Hi, I need you to take on our field rover. We're a young company and have promised the first units to university robotics groups, who want something to drive around a campus or a field with their own instruments on it. It's a four-wheeled, skid-steered research rover, about five a year, middle price. It carries 40 kg of payload. Heavy instruments come with M6 bolts and small ones with M4, all at different spacings, so users must be able to place them with hand tools.

It has to go through a 700 mm opening and into a van: at most 1.2 m long and 750 mm high, about 75 kg empty. I want 100 mm of clearance underneath, at least 1.2 m/s, a turn on the spot on dry concrete with the payload on, and a 15 degree slope that it climbs and then stays on with the power off. Supply is 24 V, and it should work for two hours at an average of 600 W and charge overnight without being opened. Rain and splashes yes, wading no. It carries a bought scanning lidar and a camera, and must see what lies on the ground 1.5 m ahead.

Safety: a standard 22 mm stop button on the body and a wireless stop. Either one kills the drive but leaves the computer running, and nothing may restart by itself. If it dies in a field, two people should be able to push or tow it home. Our maker is a small sheet-metal and welding shop. There's no money for moulds or dies, and its welded work comes out a millimetre or so off, so don't count on more.

---

**1. Turning on the spot sizes the drive**

I work with 125 kg: about 85 kg of rover and 40 kg of payload, or 613 N on each side.
- Slope: 15 degrees needs 613 × sin 15° × 0.195 m = 31 N m a side, and about 37 with rolling drag.
- Spin on concrete at a friction of 0.8: wheelbase 648 and track 514 have a diagonal of 827, so 0.8 × 613 × 648/827 × 0.195 = 75 N m a side.

The spin decides. The tyres are 4.00-8 with a tractor tread, 390 mm across, which puts the axles at 195 and lets the hull's floor stand at 120.

**2. One motor a side, not one a wheel**

Four wheel motors would save the chains. But when one wheel hangs in the air, the other has to do its side's whole work, so each would be nearly as large as one motor a side. I use two 650 W, 3,000 rpm gearmotors with 32:1 planetary gearboxes, and a 14 to 20 tooth chain stage, 45.7:1 in all.
- Torque: 2.07 N m × 45.7 × 0.85 = 80 N m a side continuous, and 121 at the driver's 50 A limit.
- Speed: 3,000 / 45.7 = 66 rpm, or 1.34 m/s.

With its shaft each motor is 314 mm long. Two in line need 628 and the hull is 354 inside, so they lie across it one behind the other, with the battery between. The right drive is the left one turned half round, so both use the same pieces.

**3. Chain, and keeping it tight**

One 08B-1 chain a side runs round both axle sprockets, the pinion and an idler. Peak pull is 121 / 0.0406 m = 3.0 kN, within the gearbox's 3.5 kN radial rating. An 11-tooth pinion at the same motor torque would pull 3.8 kN and overload it.

The axles are fixed, so the idler takes up wear. It moves 30 mm down upright slots, about 2.6 links' worth; then two links come out. An acetal shoe lies 5.5 mm under the lower run and keeps it off the floor.

At peak, low in its slots, the idler takes 1.4 × 3.0 = 4.2 kN from the chain, and its bolt's clamping alone could let it slide up. So two M8 set screws hold it down from above, in a 20 mm square bar welded across the tunnel. They also set the chain's tension. Even if the whole load pointed up, the bar's inner end would carry 4.2 × 56 / 77 = 3.05 kN. That is 3,050 / (2 × 20 × 2) = 38 MPa in two weld beads of 2 mm throat, and 3,050 × 7.5 / 800 = 29 MPa in the bar at its inner screw, both well below yield; the welds' fatigue still needs a sum.

**4. Axles that forgive the welding**

Wheels on the gearbox shafts would put every kerb into the gearbox. Instead each 25 mm C45 stub axle runs in two self-aligning flange units 107 mm apart, with the sprocket between them. They swivel by 2 degrees, so the welded walls needn't be machined.
- The chain bends the axle hard. With its wheel in the air, both runs can pull on the sprocket with 3.0 kN, 33.5 and 73.5 mm from the bearings: 6,000 × 33.5 × 73.5 / 107 = 138 N m. At the keyway that is 138,000 / 1,250 mm³ = 110 MPa, well below C45's yield. But the axle turns under this load and the keyway is a notch, so its fatigue life must be worked out before release.
- The 86 mm sprocket goes in through a 94 mm port, which a 5 mm bearing plate then closes.

**5. A welded tub under a bent deck**

A bolted profile frame would need a seal at every panel. A tub of 3 mm 5052 sheet is frame and enclosure in one. Two inner walls carry the motors and inner bearings, and make a tunnel for each chain. The sides fold out at the top into flanges that carry deck and payload. If the payload stands wholly over one side, 400 N at 60 mm from the bend, spread over only 200 mm of flange, give 24,000 / 300 = 80 MPa, about half the sheet's yield. That is at rest: a jolt that doubles the load would reach yield, so the flange's true spread has to be calculated for driving.

The deck is one bent sheet. Nose and tail have ramps, banks and flanges that sheet can't follow in few pieces, so they are printed in nylon. Each is glued up from three pieces, since the whole is 609 mm wide.

**6. Places for instruments nobody has seen yet**

A fixed M6 pattern would suit one laboratory. Two 30 mm slotted rails, 810 long on 480 centres, take M6 bolts anywhere along them. The lid between them has twenty M4 points on a 104 mm grid, closed from below against rain.

**7. Seeing the ground**

A level lidar on the nose would scan at 493 mm and miss everything lower. Tilted 13.5 degrees forward on the nose's ramp, its plane meets the ground 493 / tan 13.5° = 2.05 m ahead of the rotor, 1.9 m ahead of the rover. The camera stands on a short mast behind it and tilts 30 degrees each way. Mast, antennas and rails cut into the lidar's view to the rear.

**8. Stopping, holding and being pushed**

- The 22 mm stop button, the wireless receiver and both brake release switches lie in series with a self-holding relay, ahead of the contactor and brakes. Only the reset button pulls it in again. The computer is fed from ahead of the contactor.
- Spring brakes of 3.2 N m hold 3.2 × 45.7 = 146 N m a side against the slope's 31.
- A T-handle in the tail lifts both brakes by cable for pushing. Four tow eyes are welded to the hull's ends.

**9. Power and cables**

A 24 V, 50 Ah lithium iron phosphate pack gives 1,200 Wh. Both motors at their limit and everything else draw 109 A, under a 125 A fuse and a 150 A contactor. Driver, contactor, converters, computer and controller stand on one plate on rubber mounts. Motor leads rise past its two notched corners, clear of the chains. Controller plugs differ in series or pole count, except the two brake leads, which are labelled left and right.

**Making, at five a year**

- Hull, deck, lid, panels and plates: laser and press brake. Outlines cost no tooling, and tabs place the inner walls for welding. The laser leaves edges square, so the shop rounds those of deck, lid and panels by hand before coating.
- Rails, brackets, stiffener, cross members, idler bars and chain shoes: sawn from stock. Screws keep the idler bars' threads clear during welding and coating.
- Axles, hubs, idler sleeves and collars, camera stem: turned; axle seats ground.
- Nose, tail, cheeks, lidar pod and mast: nylon powder, with brass inserts where screws enter.
- Gaskets: laser-cut foam.
- Bought: motors, bearings, sprockets, chains, tyres, rims, battery, sensors, and the electrics except our own controller board.

**Assembly and service**

1. Weld and coat the hull with its clinch nuts in.
2. Fit shoes and idlers, then the axles through their ports.
3. Lower in the motors. Drive their screws through holes in the hull's sides and plug these.
4. Join the chains and tension them with the idlers' screws; fit the electronics plate.
5. Fit nose, tail, sensors and deck.
6. Lower the battery through hatch and plate, strap it in and connect it.
7. Close the lid; fit rails and wheels. Test on blocks.

The 330 × 510 electronics plate lifts out through the 340 × 520 hatch.

**Check against the brief**

- Size: met. 1,079 long from dome camera to T-handle (limit 1,200), 621 wide (700), 639 high at the camera's worst tilt (750).
- Mass, 75 kg: missed. The pieces add up to about 85 kg, or 73 with the battery out. I see no cheap way to shed 10 kg: may it weigh 85 and go into the van up a ramp?
- Payload, 40 kg: met at rest by calculation at the deck flanges; jolts are open. M6 and M4 mounting: met in part. Hole patterns that fit neither the rails' 480 mm centres nor the lid's 104 mm grid go on two cross bars of the rails' profile, 510 mm long. These aren't in the model yet; they are to come in the rover's box, with M6 and M4 slot nuts, and four of the rails' brackets and eight M6 × 10 screws to fix them; they slide along the rails between mast and stop button, which nothing on them may cover, and take hole spacings from 30 mm up. Closer patterns need an adapter plate. The bars add weight and must come off before the lid opens.
- Clearance: met, 116 mm under the shoe screws' heads against 100.
- Speed: met, 1.34 m/s at rated motor speed against 1.2.
- Turn on the spot: met for short turns at a friction of 0.8 with the payload in the middle, 75 N m against a peak of 121. The continuous 80 is only 7% above, on an assumed efficiency. A friction of 1.0 needs 94, and a payload over one rail about 97, which the motors give only for a short time; heating to be tested.
- Slope, climbing and holding: met, 37 N m a side against 80, and 31 against the brakes' 146.
- Supply: met, 24 V. Two hours at 600 W: 1,200 / 600 = 2.0 with no reserve, so an aged or cold pack falls short. A larger one, with its room and mass, must be worked out; to be tested.
- Charging: met, 50 Ah / 15 A = 3.3 h through a socket in the tail.
- Ground seen at 1.5 m: met by the camera, tilted about 20 degrees down. The lidar's plane meets the ground at 1.9 m, and at 1.5 m passes 0.1 m above it.
- Rain, stop circuit, and pushing against the gearboxes' drag: to be tested. Lidar, cameras, switches, lamp and charge socket have no protection class yet; rainproof ones must be specified first.
- Price: not costed; that needs quotes for parts and work.

**Weak spots**

- Driving forward, the left idler stands in the tight run, and reversing loads the right idler the same way. Each side's brake holds through its chain too. The idlers' bars and welds are calculated for the peak of 4.2 kN, which one screw alone would carry at 4,200 / 36.6 = 115 MPa, but not tried. To be tested first.
- The idlers' screws are turned from above, so the electronics plate must come out before a chain can be tensioned.
- A payload that bridges the rails must come off before the lid opens.
- The floor's drain holes let water in if the rover wades.

The idlers' test, the open sums on axles, welds, flanges and battery, the choice of rainproof parts, the cross bars' model and your answer on the mass hold up the release.

design.py (build123d, millimetres) builds the pieces and their assembly, and ends with product, the parts list, where each made piece names the folder of its shop programs. Its other words: bodies: what moves as one, the first standing still; joins: how the copies of a body hold; joints: a tree, each at 0 in the pose drawn; holds_by: the pair that keeps a setting, or hand, or load; stops: copies that meet at the end of a range; couples: gears, screws, belts and cables; rolls: how it runs on the floor; cables: drawn only; order: each copy with the way it comes from, and how far; show: about six seconds of the product at work; along: threaded on before the wire is fixed; carries: the load of its use; yearly: how many are made in a year; spec: the ratings, loads, sizes and flows of such a product; drives: what moves each axis; tools: tool points with their payload. Part 1 of 3:

FILE: design.py
"""Four-wheeled skid-steer research rover. The nose points to -y, the rover's left side is +x.
The right-hand drive is the left-hand one turned half round the upright axis."""
from functools import cache
from math import acos, asin, atan2, cos, degrees, dist, hypot, pi, radians, sin, tan

from build123d import *


BOTH = (1, -1)
CLEAR = {3: 3.4, 4: 4.5, 5: 5.5, 6: 6.6, 8: 9, 10: 11}  # clearance holes
WIDE = {4: 5, 5: 6.5, 6: 8}  # where the welded hull sets the screw's place
CLINCH_HOLE = {3: 4.2, 4: 5.4, 5: 6.4, 6: 8.7}
INSERT_D, INSERT_L = 5, 6  # M4 heat-set inserts: 5 is the hole; the larger knurl that melts into it is left off

# One chain a side, ISO 606 08B-1, runs round both axles, an idler and the motor's pinion
PITCH, ROLLER_D, CHAIN_INSIDE, LINK_H, LINK_T = 12.7, 8.5, 7.8, 11.8, 1.5
PINION_TEETH, IDLER_TEETH, AXLE_TEETH, LINKS, AXLE_PITCHES = 14, 16, 20, 132, 51
TOOTH_W, SEAT_R, TOOTH_RISE, SPROCKET_L, PINION_BOSS, AXLE_BOSS, CHAIN_X = 7, 4.37, 2.3, 28, 41, 64, 121
TEETH_X = CHAIN_X - TOOTH_W / 2

# Running gear
TYRE_D, TYRE_W, TRACK = 390, 106, 514
WHEELBASE = AXLE_PITCHES * PITCH
AXLE_Y, AXLE_Z = WHEELBASE / 2, TYRE_D / 2
LUGS, LUG_W, LUG_H, LUG_ANGLE = 17, 15, 12, 44
RIM_D, RIM_W, RIM_FLANGE_R = 203, 82, 122  # bead seats of an 8 inch rim
RIM_T, RIM_DISC_R, RIM_CONE, RIM_BEND, RIM_SCREWS, LOCK_T = 3, 80, 25, 4, 6, 2.5
WHEEL_PCD, RIM_PCD, PILOT_D, VALVE_R, VALVE_D, VALVE_HOLE = 100, 140, 45, 90, 7, 10

# Hull
HULL_X, HULL_T, HULL_BEND = 180, 3, 4
INSIDE_X = HULL_X - HULL_T
FLOOR_Z, FLOOR_Y, KEEL_L, KEEL_ANGLE = 120, 327, 75, 35
BOW_L, BOW_ANGLE = 219, 64
FLANGE_X, FLANGE_FRONT, FLANGE_TIP, FLANGE_REAR, SIDE_TOP = 282, -440, -403, 466, 468
VENT_Z, VENT_D, DRAIN_D, DRAIN_X, DRAIN_Y, ACCESS_D = 432, 54, 8, 150, 290, 16
TAB_L, TAB_Y, TAB_PLAY = 30, 200, 0.3
TUBE, TUBE_T, TUBE_Y, RIVET_NUT_D, RIVET_NUT_L = 25, 3, 282, 7, 10
EYE_X, EYE_UP, EYE_T, EYE_W, EYE_OUT, EYE_HOLE = 141, 45, 5, 22, 10, 10

# Shell, deck and rails
DECK_Z, SHELL_T, SHELL_BEND, TOP_X, SHELL_X, SKIRT_Z = 480, 3, 4, 288, 308, 430
UNDER_Z = DECK_Z - SHELL_T
HATCH_X, HATCH_Y = 170, 260
LID_W, LID_L, LID_Y, LID_T, GRID = 444, 580, 8, 3, 104
LID_GRID = [(GRID * (i - 1.5), LID_Y + GRID * (k - 2)) for i in range(4) for k in range(5)]
GASKET_T, GASKET_W, LID_GAP, LID_WASHER_D, LID_SCREW_X, STIFFENER_L, STIFFENER_Y = 3, 10, 2, 15, 208, 320, -250
LID_SIDE_SCREWS = [(s * LID_SCREW_X, LID_Y + y) for s in BOTH for y in (-255, -85, 85, 255)]
LID_REAR_SCREWS = [(x, TUBE_Y) for x in (-72, 0, 72)]
LID_SCREWS = LID_SIDE_SCREWS + LID_REAR_SCREWS
SHELL_SCREWS = [(s * 250, 452) for s in BOTH]
RAIL, RAIL_L, RAIL_X, RAIL_Y = 30, 810, 240, -15
SLOT_W, SLOT_LIP, SLOT_ROOM, RAIL_CORE, RAIL_BORE = 8.2, 2.2, 16.5, 12, 6.8  # 30 x 30 profile, slot 8
BRACKET_W, BRACKET_T, BRACKET_HOLE, BRACKET_Y = 25, 3, 17, 340
BRACKET_SPOTS = [(s * (RAIL_X + out * RAIL / 2), y, s * out) for s in BOTH for out in BOTH for y in (-BRACKET_Y, 0, BRACKET_Y) if y or out > 0]
BRACKET_SCREWS = [(x + way * BRACKET_HOLE, y) for x, y, way in BRACKET_SPOTS]

# Nose and tail
END_Y, CREASE_X, SWEEP, SWEEP_X, WALL, RETURN = 488, 120, 21, 284, 3, 20
CHIN_Z, JAW_Z, WING_Z = 352, 312, 403
RAMP_Y, RAMP_ANGLE, BANK_ANGLE, PANEL_T, PANEL_L, PANEL_CORNER = 302, 13.5, 46, 3, 190, 8
PANEL_SCREWS = [(s * x, -down) for s in BOTH for x, down in ((94, 12), (92, 64), (81, 116), (68, 168))]
LAMP_RECESS, RECESS_DEPTH = [(132, 408), (278, 432), (282, 468), (142, 461)], 5
JOINT_Z, JOINT_T, TONGUE_W, TONGUE_L, TONGUE_Z, TONGUE_PLAY = 364, 4, 6, 76, 418, 0.2
LUG_BACK, LUG_Z, TIE_X, LAP_L, LAP_GAP = 20, (376, 394), 70, 30, 2
LAP_X = INSIDE_X - LAP_GAP
WINDOW_DOWN, WINDOW_IN, GROOVE_FROM, GROOVE_W, GROOVE_DEEP = (176, 12), (30, 38), 1.5, 7, 2

# Sensors; "down" is measured down the ramp
LIDAR_DOWN, ROTOR_D, ROTOR_H, POD_R, POD_FLAT, POD_H, POD_TAIL, POD_TAIL_R, POD_T = 137, 74, 16, 49, 43, 35, 52, 24, 2.5
POD_SCREWS, LIDAR_SCREWS = [(0, 70), (36, -25), (-36, -25)], [(s * 22, y) for s in BOTH for y in (-16, 16)]
CARRIER_W, CARRIER_FROM, CARRIER_TO = 100, 41, 95
AERIAL_X, AERIAL_DOWN, AERIAL_D, AERIAL_L = 35, 70, 10, 96
MAST_DOWN, MAST_H, MAST_LEAN, FOOT_W, FOOT_L, FOOT_T, FOOT_SCREW_X, FOOT_SUNK = 21, 128, 10, 76, 36, 9, 28, 2
MAST_BORE, MAST_SLIT, MAST_HOLE_DOWN, PLUG_HOLE, LEAD_D, LIDAR_LEAD_X = 12, 3.7, 24, 20, 3.5, 4  # a USB plug passes the 20 hole
TILT, TILT_HOLE, STUD_PITCH, STEM_RELIEF = 30, 4.2, 1.27, (4.6, 2)
EAR_R, EAR_X, STEM_D, STEM_FLATS, STEM_H, STUD_D, STUD_L, JAM_T = 10, 10, 14, 10, 13, 6.35, 12, 4
JAM_Z, TRIPOD_DEEP = STEM_H + STEM_RELIEF[1], 8
CAMERA_W, CAMERA_DEEP, CAMERA_H, CAMERA_X, CAMERA_LEAD_X, MAST_LEAD_H = 94, 20, 22, -35, -52, 88
DOME_Z, DOME_BASE_D, DOME_BASE_H, DOME_D, DOME_H, DOME_PCD = 390, 78, 22, 66, 58, 50
LENS_D, LENS_L, LENS_TURN = 24, 40, 25
PATCH, PATCH_X = (30, 15, 1), 95

# Rear deck and tail fittings
FITTING_X, BUTTON_Y, ISOLATOR_X, ISOLATOR_Y, LAMP_Y = 160, 348, -150, 414, 448
STOP_D, RESET_D, ISOLATOR_D, LAMP_D, PANEL_PLAY = 22, 16, 36, 22, 0.3  # 22.3 holes to IEC 60947-5-1
WIRE_HOLE, WIRE_AT = 9, (-132, 456)
FAN, FAN_T, FAN_HOLES, FAN_X, FAN_Z, SOCKET_X, SOCKET_D, SOCKET_DEEP = 60, 25, 50, -20, 394, 60, 22, 30
FILTER_T, FILTER_EAR, RELEASE_X, RELEASE_D, RELEASE_DEEP, RELEASE_TRAVEL = 10, 4, -88, 16, 44, 15

# Axles and bearings
AXLE_D, COLLAR_D, THREAD_D, THREAD_L, WASHER_T, GRIND = 25, 30, 16, 29, 6, 0.15
SLIP_D = AXLE_D - 0.02  # f6
HOUSING_W, HOUSING_BOLTS, HOUSING_T, HOUSING_D, HOUSING_L, HOUSING_TURN = 71, 76, 11, 56, 20, 45  # two-bolt flange unit SBLF205
BEARING_D, BEARING_W, RING_D, RING_L, RING_IN, RING_SCREW_Z = 52, 15, 34, 27, 2, 24
COVER, COVER_T, COVER_PCD, AXLE_PORT, AXLE_HOLE = 104, 5, 118, 94, 40  # the axle's sprocket passes through the port
KEY_W, KEY_H, KEY_L, KEY_SUNK, KEYWAY_TO, SET_D, SET_L = 8, 7, 40, 4, 15.8, 6, 6  # keys to DIN 6885
OUTER_X = HULL_X + COVER_T
SHOULDER_X, COLLAR_X = OUTER_X + RING_IN, TEETH_X + SPROCKET_L
HUB_X, HUB_FLANGE_D, HUB_FLANGE_T, HUB_PILOT_L = SHOULDER_X + RING_L, 122, 10, 7.5
HUB_FACE = TRACK / 2 - RIM_T - HUB_X
HUB_L = HUB_FACE + HUB_PILOT_L
KEYS_X = (COLLAR_X - 2 - KEY_L / 2, HUB_X + HUB_L / 2)

# Inner walls, motors, idlers and battery
WALL_X, WALL_LOW, WALL_HIGH, WALL_FILLET, SHELF_Y, RIB_W, RIB_Y, RIB_Z = 97, 246, 346, 30, 150, 30, 338, 340
TUNNEL_X = WALL_X + HULL_T
TUNNEL_W = INSIDE_X - TUNNEL_X
MOTOR_Y, MOTOR_Z, MOTOR_PLATE, MOTOR_PLATE_T, MOTOR_BOLTS = -240, 300, (126, 84), 5, (108, 60)
GEARBOX_D, GEARBOX_PILOT, GEARBOX_PCD, SHAFT_D, SHAFT_L = 80, 50, 70, 20, 46  # the planetary gearbox's flange and shaft
SHAFT_KEY, SHAFT_KEY_L, SHAFT_KEY_SUNK, SHAFT_KEYWAY_TO = 6, 28, 3.5, 12.8
MOTOR_D, GEARBOX_END, MOTOR_END, BRAKE_END, ENCODER_END = 100, -76, -212, -246, -268
LEVER_R, LEVER_T, LEVER_SEAT, LEAD_BOX_UP = 50, 6, 50, 52
STEADY_HOLE, STEADY_D, STEADY_BOLTS = 106, 122, 140
# The idler stands where a new chain is taut. 30 further down its slots it has taken up 2.6 links; two then come out, and it starts again.
IDLER_Y, IDLER_Z, IDLER_UP, IDLER_DOWN, IDLER_SLOT = -163, 234.5, 8, 30, 11
IDLER_BORE, IDLER_RING_D, IDLER_RING_L, SLEEVE_D, SLEEVE_BORE, IDLER_BOLT_L, SLOT_COVER = 16, 24, 18, 28, 10.5, 100, (24, 96)
IDLER_COLLAR_L = CHAIN_X - IDLER_RING_L / 2 - TUNNEL_X
JACK_BAR, JACK_BAR_Z, JACK_D, JACK_L, JACKS = 20, 280, 8, 80, (7.5, 60.5)  # the screws above the idler, placed from the inner wall
SHOE_L, SHOE, SHOE_BOLTS, SHOE_PILOT = 140, 20, 90, 3.8
BATTERY, POLE_AT, POLE_H, HANDLE, HANDLE_Y = (168, 260, 210), (60, 105), 10, (120, 14, 38), 45
TAG_T, LUG_OUT, LUG_TOP, FUSE_OUT, FUSE, FUSE_H = 3, 17, 30, 32, 24, 50
TRAY_T, TRAY_H, TRAY_PLAY, MAT_T, LINER = 2, 25, 2, 3, (140, 16)
STRAP_W, STRAP_T, STRAP_LIFT, PAD_L, PAD_T, PAD_X = 40, 5, 8, 30, 12, 66
BATTERY_Z = FLOOR_Z + HULL_T + TRAY_T + MAT_T
SHELF_Z = BATTERY_Z + BATTERY[2]
MOUNT_X, MOUNT_Y, MOUNT_H, STRAP_X = 125, 135, 30, 115

# Electronics plate
PLATE_W, PLATE_L, PLATE_T, PLATE_CROP, BATTERY_ROOM = 330, 510, 3, (95, 165), 8
PLATE_Z = SHELF_Z + MOUNT_H + PLATE_T
FOOT = 3  # the mounting flange of each bought unit
UNITS = {  # centre on the plate, size of the foot, M4 holes in the foot
    "Motor driver": ((3, 200), (114, 89), [(a * 51, b * 38) for a in BOTH for b in BOTH]),
    "Contactor": ((-112, 226), (76, 50), [(-31, 0), (31, 0)]),
    "Bypass diode": ((-132, 184), (56, 20), [(-23, 0), (23, 0)]),
    "Precharge resistor": ((-127, 157), (72, 22), [(-30, 0), (30, 0)]),
    "Charge fuse": ((-76, 171), (22, 56), [(0, -23), (0, 23)]),
    "Ground bar": ((78, 198), (28, 96), [(0, -42), (0, 42)]),
    "Fuse block": ((-129, 77), (60, 100), [(0, -44), (0, 44)]),
    "Converter 12 V": ((-129, -76), (50, 84), [(0, -36), (0, 36)]),
    "Converter 5 V": ((113, 76), (40, 64), [(0, -27), (0, 27)]),
    "Computer": ((-28, -197), (130, 110), [(a * 59, b * 40) for a in BOTH for b in BOTH]),
    "Stop receiver": ((142, -76), (44, 84), [(0, -36), (0, 36)]),
    "Radio receiver": ((149, 76), (28, 60), [(0, -25), (0, 25)]),
    "Inertial unit": ((106, -76), (26, 52), [(0, -21), (0, 21)]),
}
BOARD, BOARD_T, BOARD_AT, BOARD_HOLES, STANDOFF_L = (116, 100), 1.6, (102, -198), (106, 90), 10
BOARD_Z = PLATE_Z - PLATE_T + STANDOFF_L
PLUGS = {  # keyed JST headers on the controller: middle, series, poles. Only the two brakes, with one pin-out, have the same header
    "supply": ((-46, 36), "VH", 2), "left brake": ((-30, 36), "XH", 6), "right brake": ((-9, 36), "XH", 6), "coil": ((10, 36), "PH", 6),
    "radio stop": ((26, 36), "XH", 4), "stop": ((42, 36), "XH", 5), "host": ((-52, 0), "XH", 3), "lamp": ((-18, -36), "XH", 2),
    "inertial": ((-6, -36), "PH", 4), "receiver": ((9, -36), "PH", 3), "driver": ((24, -36), "PH", 5), "reset": ((38, -36), "PH", 2),
}


# ---------------------------------------------------------------- sketches and places that pieces share
def toward(point, length, angle):
    return point[0] + length * cos(radians(angle)), point[1] + length * sin(radians(angle))


def circle_of(pcd, count=4, first=45):
    return [toward((0, 0), pcd / 2, first + 360 * k / count) for k in range(count)]


def corners(width, length):
    return [(a * width / 2, b * length / 2) for a in BOTH for b in BOTH]


def mirrored(half):
    """An outline from its half at positive x."""
    return [*half, *((-x, y) for x, y in reversed(half) if x)]


def shifted(points, gap):
    """The line that runs gap to the left of points."""
    ways = [(Vector(b) - Vector(a)).normalized() for a, b in zip(points, points[1:])]
    left = [Vector(-w.Y, w.X) for w in (ways[0], *ways, ways[-1])]
    return [tuple(Vector(p) + (a + b) * gap / (1 + a.dot(b)))[:2] for p, a, b in zip(points, left, left[1:])]


def outline(points, plane=Plane.XY, radius=0):
    with BuildSketch(plane) as sketch:
        Polygon(*points, align=None)
        if radius:
            fillet(sketch.vertices(), radius)
    return sketch.sketch


def strip(points, thickness, radius, plane):
    """The section of a bent sheet that lies to the left of points."""
    far = shifted(points, thickness)
    with BuildSketch(plane) as sketch:
        Polygon(*points, *reversed(far), align=None)
        for a, b, c, other in zip(points, points[1:], points[2:], far[1:]):
            left = (Vector(b) - Vector(a)).cross(Vector(c) - Vector(b)).Z > 0
            fillet(sketch.vertices().sort_by_distance(b)[0], radius + thickness * left)
            fillet(sketch.vertices().sort_by_distance(other)[0], radius + thickness * (not left))
    return sketch.sketch


def discs(points, diameter, plane=Plane.XY):
    with BuildSketch(plane) as sketch:
        with Locations(*points):
            Circle(diameter / 2)
    return sketch.sketch


def eased(steps):
    """Radius and height along a turned contour, from (diameter, height) or (diameter, height, chamfer)."""
    spots, points = [Vector(s[0] / 2, s[1]) for s in steps], []
    for k, step in enumerate(steps):
        points += [spots[k] + (spots[(k + n) % len(steps)] - spots[k]).normalized() * step[2] for n in (-1, 1)] if len(step) > 2 else [spots[k]]
    return [(p.X, p.Y) for p in points]


def turned(*steps):
    return outline(eased(steps), Plane.XZ)


def facing(point, way):
    """The place of a fastener whose +z points along way."""
    return Location(Plane(origin=point, z_dir=way))


def block(x, y, z, width, length, height, mode=Mode.ADD):
    """A box that stands on z."""
    with Locations((x, y, z + height / 2)):
        Box(width, length, height, mode=mode)


def cut_holes(points, diameter, plane, depth):
    """Holes that reach depth to both sides of plane."""
    extrude(discs(points, diameter, plane), depth, both=True, mode=Mode.SUBTRACT)


FLIP = Rot(180, 0, 0)
HALF_TURNS = (Rot(0, 0, 0), Rot(0, 0, 180))  # left and right drive; nose and tail
RAMP = Plane(origin=(0, -RAMP_Y, DECK_Z), x_dir=(1, 0, 0), z_dir=(0, -sin(radians(RAMP_ANGLE)), cos(radians(RAMP_ANGLE))))
KNEE = toward((FLOOR_Y, FLOOR_Z), KEEL_L, KEEL_ANGLE)
BOW = toward(KNEE, BOW_L, BOW_ANGLE)
PAN_LINE = [(-y, z) for y, z in (BOW, KNEE, (FLOOR_Y, FLOOR_Z))] + [(FLOOR_Y, FLOOR_Z), KNEE, BOW]
AXLES = [(-AXLE_Y, AXLE_Z), (AXLE_Y, AXLE_Z)]
HOUSING_HOLES = circle_of(HOUSING_BOLTS, 2, 0)
HOUSING_SCREWS = [(y + u, z + v) for y, z in AXLES for u, v in circle_of(HOUSING_BOLTS, 2, 90 + HOUSING_TURN)]
COVER_NUTS = [(y + u, z + v) for y, z in AXLES for u, v in circle_of(COVER_PCD, 4, 0)]
MOTOR_NUTS = [(MOTOR_Y + u, MOTOR_Z + v) for u, v in corners(*MOTOR_BOLTS)]
STEADY_NUTS = [(-MOTOR_Y + s * STEADY_BOLTS / 2, MOTOR_Z) for s in BOTH]
SHOE_SCREWS = [(CHAIN_X, s * SHOE_BOLTS / 2) for s in BOTH]
RIM_HOLES = circle_of(RIM_PCD, RIM_SCREWS, 30)
SHELF_NUTS = [(MOUNT_X, -MOUNT_Y), (MOUNT_X, MOUNT_Y), (STRAP_X, 0)]


def pitch_radius(teeth):
    return PITCH / 2 / sin(pi / teeth)


def face_y(x, swept=True):
    """How far the nose's (swept) or the tail's outer face lies from the middle, at x."""
    return END_Y - swept * (min(max(x, CREASE_X), SWEEP_X) - CREASE_X) * tan(radians(SWEEP))


def bank_x(down):
    """Half the width of the ramp's floor."""
    return CREASE_X - down * sin(radians(RAMP_ANGLE)) / tan(radians(BANK_ANGLE))


def idler_slot(y):
    """Upright slot for the idler's bolt, whose square neck can't turn in it."""
    with BuildSketch() as sketch:
        with Locations((y, IDLER_Z + (IDLER_UP - IDLER_DOWN) / 2)):
            RectangleRounded(IDLER_SLOT, IDLER_UP + IDLER_DOWN + IDLER_SLOT + 1, 1)
    return sketch.sketch


SIDE_FRONT = -face_y(HULL_X) + WALL + 1
CHEEK_SCREWS = [(y, z) for y in (-face_y(HULL_X) + LUG_BACK, END_Y - LUG_BACK) for z in LUG_Z]


# ---------------------------------------------------------------- hull
def make_hull_pan():
    """Floor and sloping ends; the front corners are cropped to follow the nose."""
    bow = Plane(origin=(0, -BOW[0], BOW[1]), x_dir=(1, 0, 0), z_dir=(0, -sin(radians(BOW_ANGLE)), -cos(radians(BOW_ANGLE))))
    crop, floor = (END_Y - face_y(INSIDE_X)) / cos(radians(BOW_ANGLE)) + HULL_T, Plane.XY.offset(FLOOR_Z)
    with BuildPart() as pan:
        extrude(strip(PAN_LINE, HULL_T, HULL_BEND, Plane.YZ), INSIDE_X, both=True)
        for s in BOTH:
            corner = outline([(s * (CREASE_X - WALL), 0), (s * INSIDE_X, 0), (s * INSIDE_X, -crop)], bow)
            extrude(corner, 2 * HULL_T, both=True, mode=Mode.SUBTRACT)
        with BuildSketch(floor):
            with GridLocations(2 * WALL_X + HULL_T, 2 * TAB_Y, 2, 2):
                Rectangle(HULL_T + TAB_PLAY, TAB_L + TAB_PLAY)  # for the inner walls' tabs
            with GridLocations(DRAIN_X, 2 * DRAIN_Y, 3, 2):
                Circle(DRAIN_D / 2)  # drains at both ends of the trough and of each chain's tunnel
        extrude(amount=HULL_T, mode=Mode.SUBTRACT)
        cut_holes([(s * x, y) for s in BOTH for x, y in SHOE_SCREWS], CLEAR[5], floor, HULL_T)
    return pan.part


@cache
def hull_side(way):
    """Side plate with a port for each axle, and the flange that carries shell and rails; way is 1 if its motor lies toward the nose."""
    bend_z = UNDER_Z - HULL_T - HULL_BEND
    front = (SIDE_FRONT, KNEE[1] + (-SIDE_FRONT - KNEE[0]) * tan(radians(BOW_ANGLE)))
    plate, top = Plane.YZ.offset(INSIDE_X), Plane.XY.offset(UNDER_Z)
    with BuildPart() as side:
        with BuildSketch(plate):
            Polygon(front, *PAN_LINE[1:], (BOW[0], WING_Z - WALL), (BOW[0] - RECESS_DEPTH - 1, WING_Z), (BOW[0] - RECESS_DEPTH - 1, SIDE_TOP),
                    (SIDE_FRONT + RECESS_DEPTH + 1, SIDE_TOP), (SIDE_FRONT + RECESS_DEPTH + 1, WING_Z), (SIDE_FRONT, WING_Z - WALL), align=None)
            add(idler_slot(way * IDLER_Y), mode=Mode.SUBTRACT)
        extrude(amount=HULL_T)
        flange = strip([(FLANGE_X, UNDER_Z), (INSIDE_X, UNDER_Z), (INSIDE_X, bend_z - HULL_T)], HULL_T, HULL_BEND, Plane.XZ.offset(-FLANGE_REAR))
        extrude(flange, FLANGE_REAR - FLANGE_FRONT, dir=(0, -1, 0))
        crop = [(HULL_X + 3 * HULL_BEND, FLANGE_FRONT), (FLANGE_X, FLANGE_FRONT), (FLANGE_X, FLANGE_TIP)]
        extrude(outline(crop, top), HULL_T, both=True, mode=Mode.SUBTRACT)  # follows the nose's sweep
        cut_holes(AXLES, AXLE_PORT, plate, HULL_T)
        cut_holes(COVER_NUTS, CLINCH_HOLE[6], plate, HULL_T)
        cut_holes([(way * y, z) for y, z in MOTOR_NUTS + STEADY_NUTS], ACCESS_D, plate, HULL_T)  # for a straight driver
        cut_holes([(0, VENT_Z)], VENT_D, plate, HULL_T)  # air outlet, behind a filter under the shell
        cut_holes([(y, VENT_Z + z) for y, z in corners(FAN_HOLES, FAN_HOLES)], CLEAR[4], plate, HULL_T)
        cut_holes(CHEEK_SCREWS, WIDE[4], plate, HULL_T)
        cut_holes([p for p in BRACKET_SCREWS if p[0] > 0], CLINCH_HOLE[6], top, HULL_T)
        cut_holes([p for p in LID_SIDE_SCREWS + SHELL_SCREWS if p[0] > 0], CLINCH_HOLE[5], top, HULL_T)
    return side.part


def make_hull_side_left():
    with BuildPart() as side:
        add(hull_side(1))
    return side.part


def make_hull_side_right():
    with BuildPart() as side:
        add(hull_side(-1))
        mirror(about=Plane.YZ, mode=Mode.REPLACE)
    return side.part


def make_inner_wall():
    """Carries the inner bearings, one motor's flange and the other's tail."""
    floor = shifted(PAN_LINE, HULL_T)[1:-1]
    end = floor[-1][0] + (WALL_LOW - floor[-1][1]) / tan(radians(BOW_ANGLE))
    neck, high_to = SHELF_Z - 4 * HULL_T, MOTOR_Y + MOTOR_PLATE[0] / 2 + 5
    far = RIB_Y + RIB_W / 2 + 5
    valleys = [(s * (far + RIB_W), WALL_LOW) for s in BOTH]
    plate = Plane.YZ.offset(WALL_X)
    with BuildPart() as wall:
        with BuildSketch(plate) as sketch:
            Polygon((-end, WALL_LOW), *floor, (end, WALL_LOW), valleys[0], (far, WALL_HIGH), (-MOTOR_Y, WALL_HIGH), (-MOTOR_Y, neck),
                    (high_to, neck), (high_to, WALL_HIGH), (-far, WALL_HIGH), valleys[1], align=None)
            fillet([sketch.vertices().sort_by_distance(p)[0] for p in floor], HULL_BEND)
            fillet([sketch.vertices().sort_by_distance(p)[0] for p in valleys], WALL_FILLET)
            with Locations((0, FLOOR_Z + HULL_T)), GridLocations(2 * TAB_Y, 0, 2, 1):
                Rectangle(TAB_L, HULL_T, align=(Align.CENTER, Align.MAX))  # place the wall on the pan for welding
            for y, gap in ((MOTOR_Y, GEARBOX_D + 4), (-MOTOR_Y, STEADY_HOLE + 8)):  # both motors drop in from above
                with Locations((y, WALL_HIGH)):
                    SlotCenterToCenter(2 * (WALL_HIGH - MOTOR_Z), gap, rotation=90, mode=Mode.SUBTRACT)
            add(idler_slot(IDLER_Y), mode=Mode.SUBTRACT)
        extrude(amount=HULL_T)
        extrude(strip([(INSIDE_X, SHELF_Z), (WALL_X, SHELF_Z), (WALL_X, neck)], HULL_T, HULL_BEND, Plane.XZ), SHELF_Y, both=True)
        cut_holes(AXLES, AXLE_HOLE, plate, HULL_T)
        cut_holes(HOUSING_SCREWS, CLEAR[8], plate, HULL_T)
        cut_holes(MOTOR_NUTS + STEADY_NUTS, CLINCH_HOLE[6], plate, HULL_T)
        cut_holes(SHELF_NUTS, CLINCH_HOLE[6], Plane.XY.offset(SHELF_Z), HULL_T)
    return wall.part


def make_wall_rib():
    """Ties the inner wall to the hull's side, above each axle. It is"""
    with BuildPart() as rib:
        with BuildSketch():
            Rectangle(INSIDE_X - WALL_X - HULL_T, RIB_W)
        extrude(amount=HULL_T)
    return rib.part


def make_idler_bar():
    """Lies across the chain's tunnel; its two screws keep the idler from being pulled up its slots"""
    with BuildPart() as bar:
        block(TUNNEL_W / 2, 0, 0, TUNNEL_W, JACK_BAR, JACK_BAR)
        cut_holes([(x, 0) for x in JACKS], JACK_D, Plane.XY, JACK_BAR)  # M8
    return bar.part


def make_cross_member():
    """Square tube under each end of the hatch"""
    with BuildPart() as tube:
        with BuildSketch(Plane.YZ):
            Rectangle(TUBE, TUBE)
            Rectangle(TUBE - 2 * TUBE_T, TUBE - 2 * TUBE_T, mode=Mode.SUBTRACT)
        extrude(amount=INSIDE_X, both=True)
        cut_holes([(s * TIE_X, 0) for s in BOTH], WIDE[4], Plane.XZ, TUBE)
        cut_holes([(x, 0) for x, _ in LID_REAR_SCREWS], RIVET_NUT_D, Plane.XY.offset(TUBE / 2), TUBE / 2)
    return tube.part


def make_tow_eye():
    with BuildPart() as eye:
        with BuildSketch():
            Rectangle(EYE_W, EYE_OUT, align=(Align.CENTER, Align.MIN))
            with Locations((0, EYE_OUT)):
                Circle(EYE_W / 2)
                Circle(EYE_HOLE / 2, mode=Mode.SUBTRACT)
            split(bisect_by=Plane.XZ, keep=Keep.BOTTOM)
        extrude(amount=EYE_T)
    return eye.part


def make_battery_tray():
    """Four upstands keep the battery from sliding. It is"""
    x, y = (size / 2 + TRAY_PLAY + TRAY_T for size in BATTERY[:2])
    with BuildPart() as tray:
        extrude(strip([(-x, TRAY_H), (-x, 0), (x, 0), (x, TRAY_H)], TRAY_T, TRAY_T, Plane.XZ), y - 4 * TRAY_T, both=True)
        extrude(strip([(-y, TRAY_H), (-y, 0), (y, 0), (y, TRAY_H)], TRAY_T, TRAY_T, Plane.YZ), x - 4 * TRAY_T, both=True)
    return tray.part


def make_battery_mat():
    """Keeps the battery from chafing on the tray"""
    with BuildPart() as mat:
        with BuildSketch():
            RectangleRounded(BATTERY[0] - 10, BATTERY[1] - 10, 10)
        extrude(amount=MAT_T)
    return mat.part


def make_tray_liner():
    """Self-adhesive foam on each upstand takes up the battery's play"""
    with BuildPart() as liner:
        with BuildSketch():
            RectangleRounded(*LINER, 3)
        extrude(amount=GASKET_T)
    return liner.part


def make_battery_strap():
    """Holds the battery down between the two shelves"""
    with BuildPart() as strap:
        with BuildSketch():
            RectangleRounded(2 * STRAP_X + 24, STRAP_W, 5)
            with GridLocations(2 * STRAP_X, 0, 2, 1):
                SlotCenterToCenter(3, CLEAR[6], mode=Mode.SUBTRACT)
        extrude(amount=STRAP_T)
    return strap.part


def make_battery_pad():
    """Self-adhesive foam under the strap, squeezed by a third"""
    with BuildPart() as pad:
        with BuildSketch():
            RectangleRounded(PAD_L, STRAP_W - 2, 3)
        extrude(amount=PAD_T)
    return pad.part


# ---------------------------------------------------------------- shell, nose, tail, deck
SHOULDER_Z = DECK_Z - (SHELL_X - TOP_X)
FITTING_HOLES = [((FITTING_X, BUTTON_Y), STOP_D), ((-FITTING_X, BUTTON_Y), RESET_D), ((ISOLATOR_X, ISOLATOR_Y), ISOLATOR_D), ((FITTING_X, LAMP_Y), LAMP_D)]


def make_shell():
    """The deck's skin, with chamfered shoulders and skirts over the wheels."""
    top, notch_x, corner_y = Plane.XY.offset(UNDER_Z), CREASE_X - 1, face_y(SWEEP_X)
    section = mirrored([(SHELL_X, SKIRT_Z), (SHELL_X, SHOULDER_Z), (TOP_X, DECK_Z)])
    with BuildPart() as shell:
        extrude(strip(section, SHELL_T, SHELL_BEND, Plane.XZ.offset(-END_Y)), END_Y + corner_y, dir=(0, -1, 0))
        fillet(shell.edges().filter_by(Axis.X).group_by(Axis.Z)[0], SHELL_T)
        with BuildSketch(top):
            Polygon(*mirrored([(notch_x, -END_Y), (CREASE_X, -END_Y), (SWEEP_X, -corner_y)]), align=None)
        extrude(amount=SHELL_T)
        with BuildSketch(top):
            with GridLocations(0, 2 * END_Y, 1, 2):
                RectangleRounded(2 * notch_x, 2 * (END_Y - RAMP_Y), PANEL_CORNER)
            RectangleRounded(2 * HATCH_X, 2 * HATCH_Y, 15)
        extrude(amount=SHELL_T, mode=Mode.SUBTRACT)
        cut_holes(BRACKET_SCREWS, WIDE[6], top, SHELL_T)
        cut_holes(LID_SCREWS + SHELL_SCREWS, WIDE[5], top, SHELL_T)
        cut_holes([WIRE_AT], WIRE_HOLE, top, SHELL_T)
        for spot, diameter in FITTING_HOLES:
            cut_holes([spot], diameter + PANEL_PLAY, top, SHELL_T)
    return shell.part


def make_lid_gasket():
    """Self-adhesive foam frame inside the ring of lid screws, whose washers stop it at two thirds of its thickness"""
    width, length = (2 * reach - LID_WASHER_D - 1 for reach in (LID_SCREW_X, TUBE_Y))
    with BuildPart() as gasket:
        with BuildSketch():
            RectangleRounded(width, length, 2 * GASKET_W)
            RectangleRounded(width - 2 * GASKET_W, length - 2 * GASKET_W, GASKET_W, mode=Mode.SUBTRACT)
        extrude(amount=GASKET_T)
    return gasket.part


def make_lid():
    """Deck plate with a grid of M4 points for experiments; blind nuts close them from below."""
    with BuildPart() as lid:
        with BuildSketch():
            with Locations((0, LID_Y)):
                RectangleRounded(LID_W, LID_L, 5)
        extrude(amount=LID_T)
        cut_holes(LID_GRID, CLINCH_HOLE[4], Plane.XY, LID_T)
        cut_holes(LID_SCREWS, WIDE[5], Plane.XY, LID_T)
    return lid.part


def angle_section():
    """30 x 30 x 3 angle: one leg runs along +x, the other along +y."""
    with BuildSketch() as sketch:
        Rectangle(RAIL, RAIL, align=Align.MIN)
        with Locations((BRACKET_T, BRACKET_T)):
            Rectangle(RAIL, RAIL, align=Align.MIN, mode=Mode.SUBTRACT)
    return sketch.sketch


def make_lid_stiffener():
    """Keeps the lid's front edge, which has no screws, down on the gasket"""
    with BuildPart() as angle:
        extrude(angle_section(), STIFFENER_L / 2, both=True)
    return angle.part


def valley(depth):
    """The room above the ramp's seat and its two banks, taken depth further into the piece."""
    x, run = CREASE_X + depth / sin(radians(BANK_ANGLE)), 80
    with BuildPart() as room:
        banks = mirrored([(x - run / tan(radians(BANK_ANGLE)), DECK_Z - run), (x, DECK_Z)])
        extrude(outline(banks, Plane.XZ.offset(END_Y + 1)), END_Y - TUBE_Y, dir=(0, 1, 0))
        split(bisect_by=RAMP.offset(-PANEL_T - depth), keep=Keep.TOP)
    return room.part


def window(grown=0, plane=Plane.XY):
    """The opening in the ramp, grown all round."""
    half = [(bank_x(down) - inset, -down) for down, inset in zip(WINDOW_DOWN, WINDOW_IN)]
    with BuildSketch(plane) as sketch:
        Polygon(*mirrored(half), align=None)
        fillet(sketch.vertices(), 6)
        if grown:
            offset(amount=grown)
    return sketch.sketch


def make_panel_gasket():
    """Self-adhesive foam frame in the groove round the ramp's window, squeezed by a third"""
    with BuildPart() as gasket:
        extrude(window(GROOVE_FROM + GROOVE_W - 0.5), GASKET_T)
        extrude(window(GROOVE_FROM + 0.5), GASKET_T, mode=Mode.SUBTRACT)
    return gasket.part


def tongue(x, play=0):
    """A cheek's tongue, or with play the slot that it is glued into"""
    with BuildSketch(Plane.YZ.offset(x)) as sketch:
        with Locations((-END_Y + RETURN / 2, TONGUE_Z)):
            SlotOverall(TONGUE_L + 2 * play, TONGUE_W + 2 * play, rotation=90)
    return sketch.sketch


@cache
def end_frame():
    """Middle of nose or tail: front wall, ramp between two banks, and the ledge that is screwed to the cross member."""
    back, seat = TUBE_Y + TUBE / 2, RAMP.offset(-PANEL_T)
    tie = Plane.XZ.offset(back)
    ties = [(s * TIE_X, UNDER_Z - TUBE / 2) for s in BOTH]
    with BuildPart() as frame:
        add(valley(WALL))
        block(0, -(END_Y + back) / 2, CHIN_Z, 2 * CREASE_X, END_Y - back, UNDER_Z - CHIN_Z, Mode.INTERSECT)
        block(0, -END_Y + WALL / 2, CHIN_Z, 2 * CREASE_X, WALL, UNDER_Z - CHIN_Z)
        block(0, -back - JOINT_T / 2, UNDER_Z - TUBE, 2 * CREASE_X, JOINT_T, TUBE)
        for s in BOTH:  # glue flanges for the cheeks
            block(s * (CREASE_X - JOINT_T / 2), -END_Y + RETURN / 2, JOINT_Z, JOINT_T, RETURN, UNDER_Z - JOINT_Z)
            extrude(tongue(s * CREASE_X, TONGUE_PLAY), JOINT_T, both=True, mode=Mode.SUBTRACT)
        extrude(discs(ties, 12, tie), 12)
        for x, z in ties:  # webs from the bosses up to the ramp
            block(x, -back - 6, z, 12, 12, TUBE / 2)
        extrude(discs(PANEL_SCREWS, 11, seat), -INSERT_L - 4)
        extrude(window(GROOVE_FROM + GROOVE_W + 2, seat), -GROOVE_DEEP - WALL)
        add(valley(0), mode=Mode.SUBTRACT)
        extrude(window(GROOVE_FROM + GROOVE_W, seat), -GROOVE_DEEP, mode=Mode.SUBTRACT)  # the gasket's groove
        extrude(window(GROOVE_FROM, seat), -GROOVE_DEEP)
        extrude(window(0, seat), 2 * WALL, both=True, mode=Mode.SUBTRACT)
        cut_holes(PANEL_SCREWS, INSERT_D, seat, INSERT_L + 2)
        cut_holes(ties, INSERT_D, tie, INSERT_L + 2)
    return frame.part


FACE = Plane.XZ.offset(END_Y)
DOME_SCREWS = [(x, DOME_Z + z) for x, z in circle_of(DOME_PCD, 3, -90)]
FAN_SCREWS = [(FAN_X + x, FAN_Z + z) for x, z in corners(FAN_HOLES, FAN_HOLES)]


def make_nose():
    with BuildPart() as nose:
        add(end_frame())
        cut_holes(DOME_SCREWS, CLEAR[4], FACE, WALL)
        cut_holes([(0, DOME_Z)], 16, FACE, WALL)
    return nose.part


def make_tail():
    """Its wall has the air inlet, the charge socket and the brakes' release handle"""
    with BuildPart() as tail:
        add(end_frame())
        cut_holes([(FAN_X, FAN_Z)], VENT_D, FACE, WALL)
        cut_holes(FAN_SCREWS, CLEAR[4], FACE, WALL)
        for x, diameter in ((SOCKET_X, SOCKET_D), (RELEASE_X, RELEASE_D)):
            cut_holes([(x, FAN_Z)], diameter + 2 * PANEL_PLAY, FACE, WALL)
    return tail.part


@cache
def cheek(swept):
    """The fascia over a wheel, at +x and -y: a wall with a lamp-shaped recess, a rim behind it, and a flange that laps inside the hull's side."""
    tip, rim = SHELL_X - SHELL_T - 0.4, HULL_X + LAP_GAP
    edge = [(HULL_X, WING_Z), (tip, SKIRT_Z), (tip, SHOULDER_Z - 2), (TOP_X - 2.4, UNDER_Z), (CREASE_X, UNDER_Z)]
    inner = shifted(edge, WALL)
    hollow = [(rim, inner[0][1]), *inner[1:-1], (CREASE_X + JOINT_T, UNDER_Z - WALL), (CREASE_X + JOINT_T, JOINT_Z),
              (CREASE_X - 1, JOINT_Z), (CREASE_X - 1, JAW_Z - 1), (rim, JAW_Z - 1)]
    plan = [(x, -face_y(x, swept)) for x in (CREASE_X - 2, CREASE_X, SWEEP_X, SHELL_X)]
    band = lambda start, end: outline([(x, y + start) for x, y in plan] + [(x, y + end) for x, y in reversed(plan)], Plane.XY.offset(JAW_Z - 2))
    slant = radians(SWEEP * swept)
    front = Plane(origin=(CREASE_X, -END_Y, 0), x_dir=(cos(slant), sin(slant), 0), z_dir=(sin(slant), -cos(slant), 0))
    recess = [((x - CREASE_X) / cos(slant), z) for x, z in LAMP_RECESS]
    inset = lambda gap: shifted([recess[-1], *recess, recess[0]], gap)[1:-1]
    lug_y, lap_y = (behind - face_y(HULL_X, swept) for behind in (LUG_BACK, LAP_L))
    with BuildPart() as room:
        extrude(outline(hollow, FACE), 150, dir=(0, 1, 0))
        extrude(band(WALL, RETURN + 1), 200, mode=Mode.INTERSECT)
        loft([outline(inset(-3), front.offset(-1), 9), outline(inset(3), front.offset(-RECESS_DEPTH - WALL), 5)], mode=Mode.SUBTRACT)
    with BuildPart() as fascia:
        extrude(outline([(CREASE_X, CHIN_Z), (HULL_X, JAW_Z), *edge], FACE), 150, dir=(0, 1, 0))
        extrude(band(0, RETURN), 200, mode=Mode.INTERSECT)
        add(room.part, mode=Mode.SUBTRACT)
        for thick, top in ((WALL, UNDER_Z), (12, LUG_Z[1] + 8)):  # the lapping flange and its lug
            lap = [(LAP_X - thick, 1 - face_y(LAP_X - thick, swept)), (LAP_X, 1 - face_y(LAP_X, swept)), (LAP_X, lap_y), (LAP_X - thick, lap_y)]
            extrude(outline(lap, Plane.XY.offset(JOINT_Z)), top - JOINT_Z)
        extrude(tongue(CREASE_X), -JOINT_T)
        cut_holes([(lug_y, z) for z in LUG_Z], INSERT_D, Plane.YZ.offset(LAP_X), INSERT_L + 2)
        loft([outline(inset(-1), front.offset(1), 7), outline(inset(RECESS_DEPTH), front.offset(-RECESS_DEPTH), 3)], mode=Mode.SUBTRACT)
    return fascia.part


def make_cheek_gasket():
    """Self-adhesive foam on a cheek's flange: it seals against the hull's side, and takes up the welded hull's width. It is"""
    with BuildPart() as gasket:
        with BuildSketch():
            with Locations((0, (JOINT_Z + SIDE_TOP) / 2 - LUG_Z[0])):
                RectangleRounded(2 * (LAP_L - LUG_BACK), SIDE_TOP - JOINT_Z, 2)
            add(discs([(0, z - LUG_Z[0]) for z in LUG_Z], WIDE[4]), mode=Mode.SUBTRACT)
        extrude(amount=GASKET_T)
    return gasket.part


def make_nose_cheek_left():
    with BuildPart() as piece:
        add(cheek(True))
    return piece.part


def make_nose_cheek_right():
    with BuildPart() as piece:
        add(cheek(True))
        mirror(about=Plane.YZ, mode=Mode.REPLACE)
    return piece.part


def make_tail_cheek_right():
    """Square in plan."""
    with BuildPart() as piece:
        add(cheek(False))
    return piece.part


def make_tail_cheek_left():
    with BuildPart() as piece:
        add(cheek(False))
        mirror(about=Plane.YZ, mode=Mode.REPLACE)
    return piece.part


def make_tail_panel():
    """Closes the ramp's window; its top face is z = 0."""
    with BuildPart() as panel:
        extrude(outline(mirrored([(bank_x(down) - PANEL_T - 0.5, -down) for down in (PANEL_L, 1)]), radius=PANEL_CORNER), -PANEL_T)
        cut_holes(PANEL_SCREWS, CLEAR[4], Plane.XY, PANEL_T)
    return panel.part


AERIALS = [(s * AERIAL_X, -AERIAL_DOWN) for s in BOTH]
MAST_SCREWS = [(s * FOOT_SCREW_X, -MAST_DOWN) for s in BOTH]
LIDAR_HOLES = [(x, y - LIDAR_DOWN) for x, y in LIDAR_SCREWS]
POD_HOLES = [(x, y - LIDAR_DOWN) for x, y in POD_SCREWS]


def cut_sensor_holes():
    """Lidar, pod and aerials are fastened from below, through the nose panel and the carrier"""
    cut_holes(LIDAR_HOLES, CLEAR[3], Plane.XY, PANEL_T)
    cut_holes(POD_HOLES, CLEAR[4], Plane.XY, PANEL_T)
    cut_holes(AERIALS, CLEAR[6], Plane.XY, PANEL_T)
    cut_holes([(0, -LIDAR_DOWN)], PLUG_HOLE, Plane.XY, PANEL_T)


def make_nose_panel():
    with BuildPart() as panel:
        add(make_tail_panel())
        cut_sensor_holes()
        cut_holes(MAST_SCREWS, CLEAR[4], Plane.XY, PANEL_T)
        cut_holes([(0, -MAST_HOLE_DOWN)], PLUG_HOLE, Plane.XY, PANEL_T)
    return panel.part


def teardrop(inset, z=0):
    """The lidar pod's plan, round the rotor's axis."""
    lean = degrees(asin((POD_R - POD_TAIL_R) / POD_TAIL))
    with BuildSketch(Plane.XY.offset(z)) as sketch:
        Circle(POD_R - inset)
        with Locations((0, POD_TAIL)):
            Circle(POD_TAIL_R - inset)
        Polygon(*mirrored([toward((0, 0), POD_R - inset, lean), toward((0, POD_TAIL), POD_TAIL_R - inset, lean)]), align=None)
        split(bisect_by=Plane.XZ.offset(POD_FLAT - inset), keep=Keep.BOTTOM)
    return sketch.sketch


def make_lidar_carrier():
    """The grey plate under the lidar and the aerials."""
    with BuildPart() as carrier:
        with BuildSketch():
            with Locations((0, -(CARRIER_FROM + CARRIER_TO) / 2)):
                RectangleRounded(CARRIER_W, CARRIER_TO - CARRIER_FROM, 4)
            with Locations((0, -LIDAR_DOWN)):
                add(teardrop(0))
        extrude(amount=PANEL_T)
        cut_sensor_holes()
    return carrier.part


def make_lidar_pod():
    """Covers the lidar's base and motor, and leaves its rotor free."""
    with BuildPart() as pod:
        extrude(teardrop(0), POD_H)
        chamfer(pod.edges().group_by(Axis.Z)[-1], 1.5)
        extrude(teardrop(POD_T), POD_H - POD_T, mode=Mode.SUBTRACT)
        extrude(discs(POD_SCREWS, 10), 12)  # screw bosses
        cut_holes(POD_SCREWS, INSERT_D, Plane.XY, INSERT_L + 2)
        cut_holes([(0, 0)], ROTOR_D + 2, Plane.XY.offset(POD_H), POD_T)
        block(0, -POD_FLAT, 0, 10, 4 * POD_T, 2, Mode.SUBTRACT)  # what rain passes the rotor runs out here
    return pod.part


def make_mast():
    """Hollow tapered column. Its head pinches the camera's stem, and the socket's flanks end the tilt."""
    neck, socket = MAST_H - EAR_R, STEM_D / 2 + 0.05
    with BuildPart() as mast:
        with BuildSketch():
            RectangleRounded(FOOT_W, FOOT_L, 14)
        extrude(amount=FOOT_T)
        fillet(mast.edges().group_by(Axis.Z)[-1], 3)
        with BuildSketch(Plane.XY.offset(FOOT_T)):
            RectangleRounded(35, 26, 8)
        with BuildSketch(Plane.XY.offset(neck)):
            with Locations((0, -MAST_LEAN)):
                RectangleRounded(2 * EAR_X + 4, 2 * EAR_R + 2, 4)
        loft()
        with BuildSketch(Plane.YZ):
            with Locations((-MAST_LEAN, MAST_H)):
                Circle(EAR_R)
                Rectangle(2 * EAR_R, EAR_R, align=(Align.CENTER, Align.MAX))
        extrude(amount=EAR_X, both=True)
        with BuildSketch(Plane.YZ):
            with Locations((-MAST_LEAN, MAST_H)):
                Circle(socket)
                for s in BOTH:
                    Rectangle(2 * socket, 3 * EAR_R, rotation=s * TILT - RAMP_ANGLE, align=(Align.CENTER, Align.MIN))
        extrude(amount=STEM_FLATS / 2, both=True, mode=Mode.SUBTRACT)
        cut_holes([(-MAST_LEAN, MAST_H)], CLEAR[4], Plane.YZ, EAR_X)
        loft([discs([(0, 0)], MAST_BORE + 2), discs([(0, -8)], MAST_BORE, Plane.XY.offset(MAST_LEAD_H + 10))], mode=Mode.SUBTRACT)  # cable way
        block(0, FOOT_L / 2 - 4, 0, MAST_SLIT, FOOT_L, MAST_LEAD_H, Mode.SUBTRACT)  # the camera's lead is laid in from behind, plug and all
        extrude(discs([(0, MAST_DOWN - MAST_HOLE_DOWN)], PLUG_HOLE + 5), 2.5, mode=Mode.SUBTRACT)  # room for the grommet
        block(0, -FOOT_L / 2, 0, MAST_SLIT, FOOT_L, 2, Mode.SUBTRACT)  # drain
        with Locations(*[(x, 0, FOOT_T) for x, _ in MAST_SCREWS]):
            CounterBoreHole(CLEAR[4] / 2, 4.5, FOOT_SUNK)
    return mast.part


STEM_OUTSIDE = [(STUD_D, STEM_H + STUD_L, 0.9), (STUD_D, JAM_Z), (STEM_RELIEF[0], JAM_Z), (STEM_RELIEF[0], STEM_H), (STEM_D, STEM_H, 0.5), (STEM_D, 0)]


def make_camera_stem():
    """Knuckle with a 1/4-20 tripod stud, ISO 1222; the hinge's axis is x."""
    with BuildPart() as stem:
        Sphere(STEM_D / 2)
        revolve(turned((0, STEM_H + STUD_L), *STEM_OUTSIDE, (0, 0)), Axis.Z)
        Box(STEM_FLATS, 2 * STEM_D, 4 * STEM_H, mode=Mode.INTERSECT)
        cut_holes([(0, 0)], TILT_HOLE, Plane.YZ, STEM_D)
    return stem.part

def rail_section():
    lip, core = RAIL / 2 - SLOT_LIP, RAIL_CORE / 2
    slot = [(SLOT_W / 2, RAIL / 2 + 1), (SLOT_W / 2, lip), (SLOT_ROOM / 2, lip), (SLOT_ROOM / 2, SLOT_ROOM / 2 + 1.5), (core - 1.5, core)]
    with BuildSketch() as sketch:
        RectangleRounded(RAIL, RAIL, 2)
        with PolarLocations(0, 4):
            Polygon(*mirrored(slot[::-1]), align=None, mode=Mode.SUBTRACT)
        Circle(RAIL_BORE / 2, mode=Mode.SUBTRACT)
    return sketch.sketch


def make_rail():
    with BuildPart() as rail:
        extrude(rail_section(), RAIL_L / 2, both=True)
    return rail.part


def make_rail_bracket():
    """A slice of angle: the foot runs along +x, the upright along +y."""
    with BuildPart() as bracket:
        extrude(angle_section(), BRACKET_W / 2, both=True)
        cut_holes([(BRACKET_HOLE, 0)], CLEAR[6], Plane.XZ, BRACKET_T)
        cut_holes([(RAIL / 2, 0)], CLEAR[6], Plane.YZ, BRACKET_T)
    return bracket.part


# ---------------------------------------------------------------- axles, bearings and wheels
HUB_OUTSIDE = [(PILOT_D - 0.5, HUB_L, 1), (PILOT_D - 0.5, HUB_FACE), (HUB_FLANGE_D, HUB_FACE, 0.5), (HUB_FLANGE_D, HUB_FACE - HUB_FLANGE_T, 0.5),
               (PILOT_D, HUB_FACE - HUB_FLANGE_T, 3), (PILOT_D, 0, 1)]
SLEEVE_STEP = IDLER_COLLAR_L + IDLER_RING_L
SLEEVE_OUTSIDE = [(IDLER_BORE - 0.03, 4, 0.5), (IDLER_BORE - 0.03, SLEEVE_STEP), (SLEEVE_D, SLEEVE_STEP, 2), (SLEEVE_D, TUNNEL_W, 0.5)]
IDLER_COLLAR = [(SLEEVE_D, IDLER_COLLAR_L, 2), (SLEEVE_D, 0, 0.5)]


def bore(diameter, length):
    return [(diameter, length, 0.5), (diameter, 0, 0.5)]


def axle_contour(stock=0):
    """From the wheel's end inward; z = 0 is the outer bearing's shoulder. The ground seats may carry stock."""
    seat, hub_end = SLIP_D + 2 * stock, RING_L + HUB_L - 1
    collar, inner_end = COLLAR_X - SHOULDER_X, WALL_X - RING_IN - RING_L - 3 - SHOULDER_X
    return [(THREAD_D, hub_end + THREAD_L, 1.5), (THREAD_D, hub_end), (seat, hub_end, 1 + stock), (seat, 0), (COLLAR_D, 0, 0.5),
            (COLLAR_D, collar, 0.5), (seat, collar), (seat, inner_end, 2 + stock)]


def make_axle():
    """Stub axle: the nut draws hub and outer bearing against one side of the collar, and the sprocket lies against the other"""
    contour = axle_contour()
    with BuildPart() as axle:
        revolve(turned((0, contour[0][1]), *contour, (0, contour[-1][1])), Axis.Z)
        with BuildSketch(Plane.YZ.offset(AXLE_D / 2 - KEY_SUNK)):
            with Locations(*[(0, x - SHOULDER_X) for x in KEYS_X]):
                SlotOverall(KEY_L, KEY_W, rotation=90)
        extrude(amount=KEY_H, mode=Mode.SUBTRACT)
    return axle.part


def make_bearing_plate():
    """Carries the outer bearing, and closes the hull's port on a bed of sealant"""
    with BuildPart() as plate:
        with BuildSketch():
            RectangleRounded(COVER, COVER, 12)
        extrude(amount=COVER_T)
        cut_holes([(0, 0)], AXLE_HOLE, Plane.XY, COVER_T)
        cut_holes(HOUSING_HOLES, CLEAR[8], Plane.XY, COVER_T)
        cut_holes(circle_of(COVER_PCD), CLEAR[6], Plane.XY, COVER_T)
    return plate.part


def cut_keyway(width, to, length):
    block(to / 2, 0, 0, to, width, length, Mode.SUBTRACT)


def make_hub():
    with BuildPart() as hub:
        revolve(turned(*HUB_OUTSIDE, *reversed(bore(AXLE_D, HUB_L))), Axis.Z)
        cut_keyway(KEY_W, KEYWAY_TO, HUB_L)
        cut_holes(circle_of(WHEEL_PCD), 10, Plane.XY.offset(HUB_FACE), HUB_FLANGE_T)  # M10
    return hub.part


def make_motor_plate():
    """Takes the gearbox's pilot, and is screwed to the tunnel's side of the inner wall."""
    with BuildPart() as plate:
        with BuildSketch():
            RectangleRounded(MOTOR_PLATE[1], MOTOR_PLATE[0], 6)
            Circle(GEARBOX_PILOT / 2 + 0.1, mode=Mode.SUBTRACT)
            with Locations(*circle_of(GEARBOX_PCD), *corners(*MOTOR_BOLTS[::-1])):
                Circle(CLEAR[6] / 2, mode=Mode.SUBTRACT)
        extrude(amount=MOTOR_PLATE_T)
    return plate.part


def make_motor_steady():
    """Holds the motor's tail against the chain's pull, on the opposite wall."""
    with BuildPart() as steady:
        with BuildSketch() as sketch:
            Circle(STEADY_D / 2)
            RectangleRounded(28, STEADY_BOLTS + 18, 6)
            fillet(sketch.vertices().sort_by_distance((0, 0))[:4], 6)
            Circle(STEADY_HOLE / 2, mode=Mode.SUBTRACT)
            with GridLocations(0, STEADY_BOLTS, 1, 2):
                Circle(WIDE[6] / 2, mode=Mode.SUBTRACT)
        extrude(amount=MOTOR_PLATE_T)
    return steady.part


def make_idler_sleeve():
    """Carries the idler's ring."""
    with BuildPart() as sleeve:
        revolve(turned((SLEEVE_BORE, SLEEVE_OUTSIDE[0][1]), *SLEEVE_OUTSIDE, (SLEEVE_BORE, TUNNEL_W)), Axis.Z)
    return sleeve.part


def make_idler_collar():
    """Faced to suit the welded tunnel's width."""
    with BuildPart() as collar:
        revolve(turned(*IDLER_COLLAR, *reversed(bore(IDLER_BORE + 0.1, IDLER_COLLAR_L))), Axis.Z)
    return collar.part


def make_slot_cover():
    """Washer of the idler's nut."""
    with BuildPart() as cover:
        with BuildSketch():
            RectangleRounded(*SLOT_COVER[::-1], 6)
            Circle(SLEEVE_BORE / 2, mode=Mode.SUBTRACT)
        extrude(amount=HULL_T)
    return cover.part


def make_chain_shoe():
    """Wear strip that keeps the chain's lower run off the floor when that run is the slack one"""
    with BuildPart() as shoe:
        extrude(outline(mirrored([((SHOE_L + SHOE) / 2, -SHOE / 2), ((SHOE_L - SHOE) / 2, SHOE / 2)]), Plane.XZ), SHOE / 2, both=True)
        cut_holes([(y, 0) for _, y in SHOE_SCREWS], SHOE_PILOT, Plane.XY, SHOE)
    return shoe.part


def make_electronics_plate():
    """Carries all the electrics on four rubber mounts."""
    half = [(PLATE_W / 2, -PLATE_L / 2), (PLATE_W / 2, PLATE_CROP[1]), PLATE_CROP, (PLATE_CROP[0], PLATE_L / 2)]
    with BuildPart() as plate:
        with BuildSketch():
            add(outline(half + [(-x, -y) for x, y in half], radius=6))
            RectangleRounded(BATTERY[0] + 2 * BATTERY_ROOM, BATTERY[1] + 2 * BATTERY_ROOM, 8, mode=Mode.SUBTRACT)
            RectangleRounded(2 * STRAP_X + 32, STRAP_W + 6, 5, mode=Mode.SUBTRACT)
            with Locations((140, 152), (-140, -152)), GridLocations(14, 0, 3, 1):
                SlotOverall(12, 4, rotation=90, mode=Mode.SUBTRACT)  # for cable ties
        extrude(amount=-PLATE_T)
        cut_holes(corners(2 * MOUNT_X, 2 * MOUNT_Y), CLEAR[6], Plane.XY, PLATE_T)
        cut_holes(UNIT_SCREWS, CLINCH_HOLE[4], Plane.XY, PLATE_T)
        cut_holes(BOARD_SCREWS, CLINCH_HOLE[3], Plane.XY, PLATE_T)
    return plate.part


UNIT_SCREWS = [(x + u, y + v) for (x, y), _, holes in UNITS.values() for u, v in holes]
BOARD_SCREWS = [(BOARD_AT[0] + u, BOARD_AT[1] + v) for u, v in corners(*BOARD_HOLES)]


def make_controller_board():
    """Holds the stop relay; reads radio, inertial unit and motor temperatures, commands the driver, and switches contactor, brakes and lamp"""
    with BuildPart() as board:
        with BuildSketch():
            Rectangle(*BOARD)
            with Locations(*corners(*BOARD_HOLES)):
                Circle(1.6, mode=Mode.SUBTRACT)
        extrude(amount=BOARD_T)
    return board.part


# ---------------------------------------------------------------- bought: wheels, bearings, chains, motors
RIM_SEAT = RIM_D / 2 - RIM_T
RIM_MANDREL = [(PILOT_D / 2, RIM_T), (RIM_DISC_R, RIM_T), (RIM_SEAT, RIM_T + (RIM_SEAT - RIM_DISC_R) * tan(radians(RIM_CONE))),
               (RIM_SEAT, RIM_W / 2 + RIM_T), (RIM_FLANGE_R - 8, RIM_W / 2 + RIM_T + 1), (RIM_FLANGE_R - 1, RIM_W / 2 + RIM_T + 7)]
VALVE_PLANE = Plane(origin=(VALVE_R, 0, RIM_T / 2 + (VALVE_R - RIM_DISC_R) * tan(radians(RIM_CONE))),
                    z_dir=(-sin(radians(RIM_CONE)), 0, cos(radians(RIM_CONE))))


def make_rim_half():
    """Half of a split rim; the two meet at z = 0."""
    with BuildPart() as rim:
        revolve(strip(RIM_MANDREL[::-1], RIM_T, RIM_BEND, Plane.XZ), Axis.Z)
        cut_holes(circle_of(WHEEL_PCD), CLEAR[10], Plane.XY, RIM_T)
        cut_holes(RIM_HOLES, CLEAR[6], Plane.XY, RIM_T)
        cut_holes([(0, 0)], VALVE_HOLE, VALVE_PLANE, 2 * RIM_T)
    return rim.part
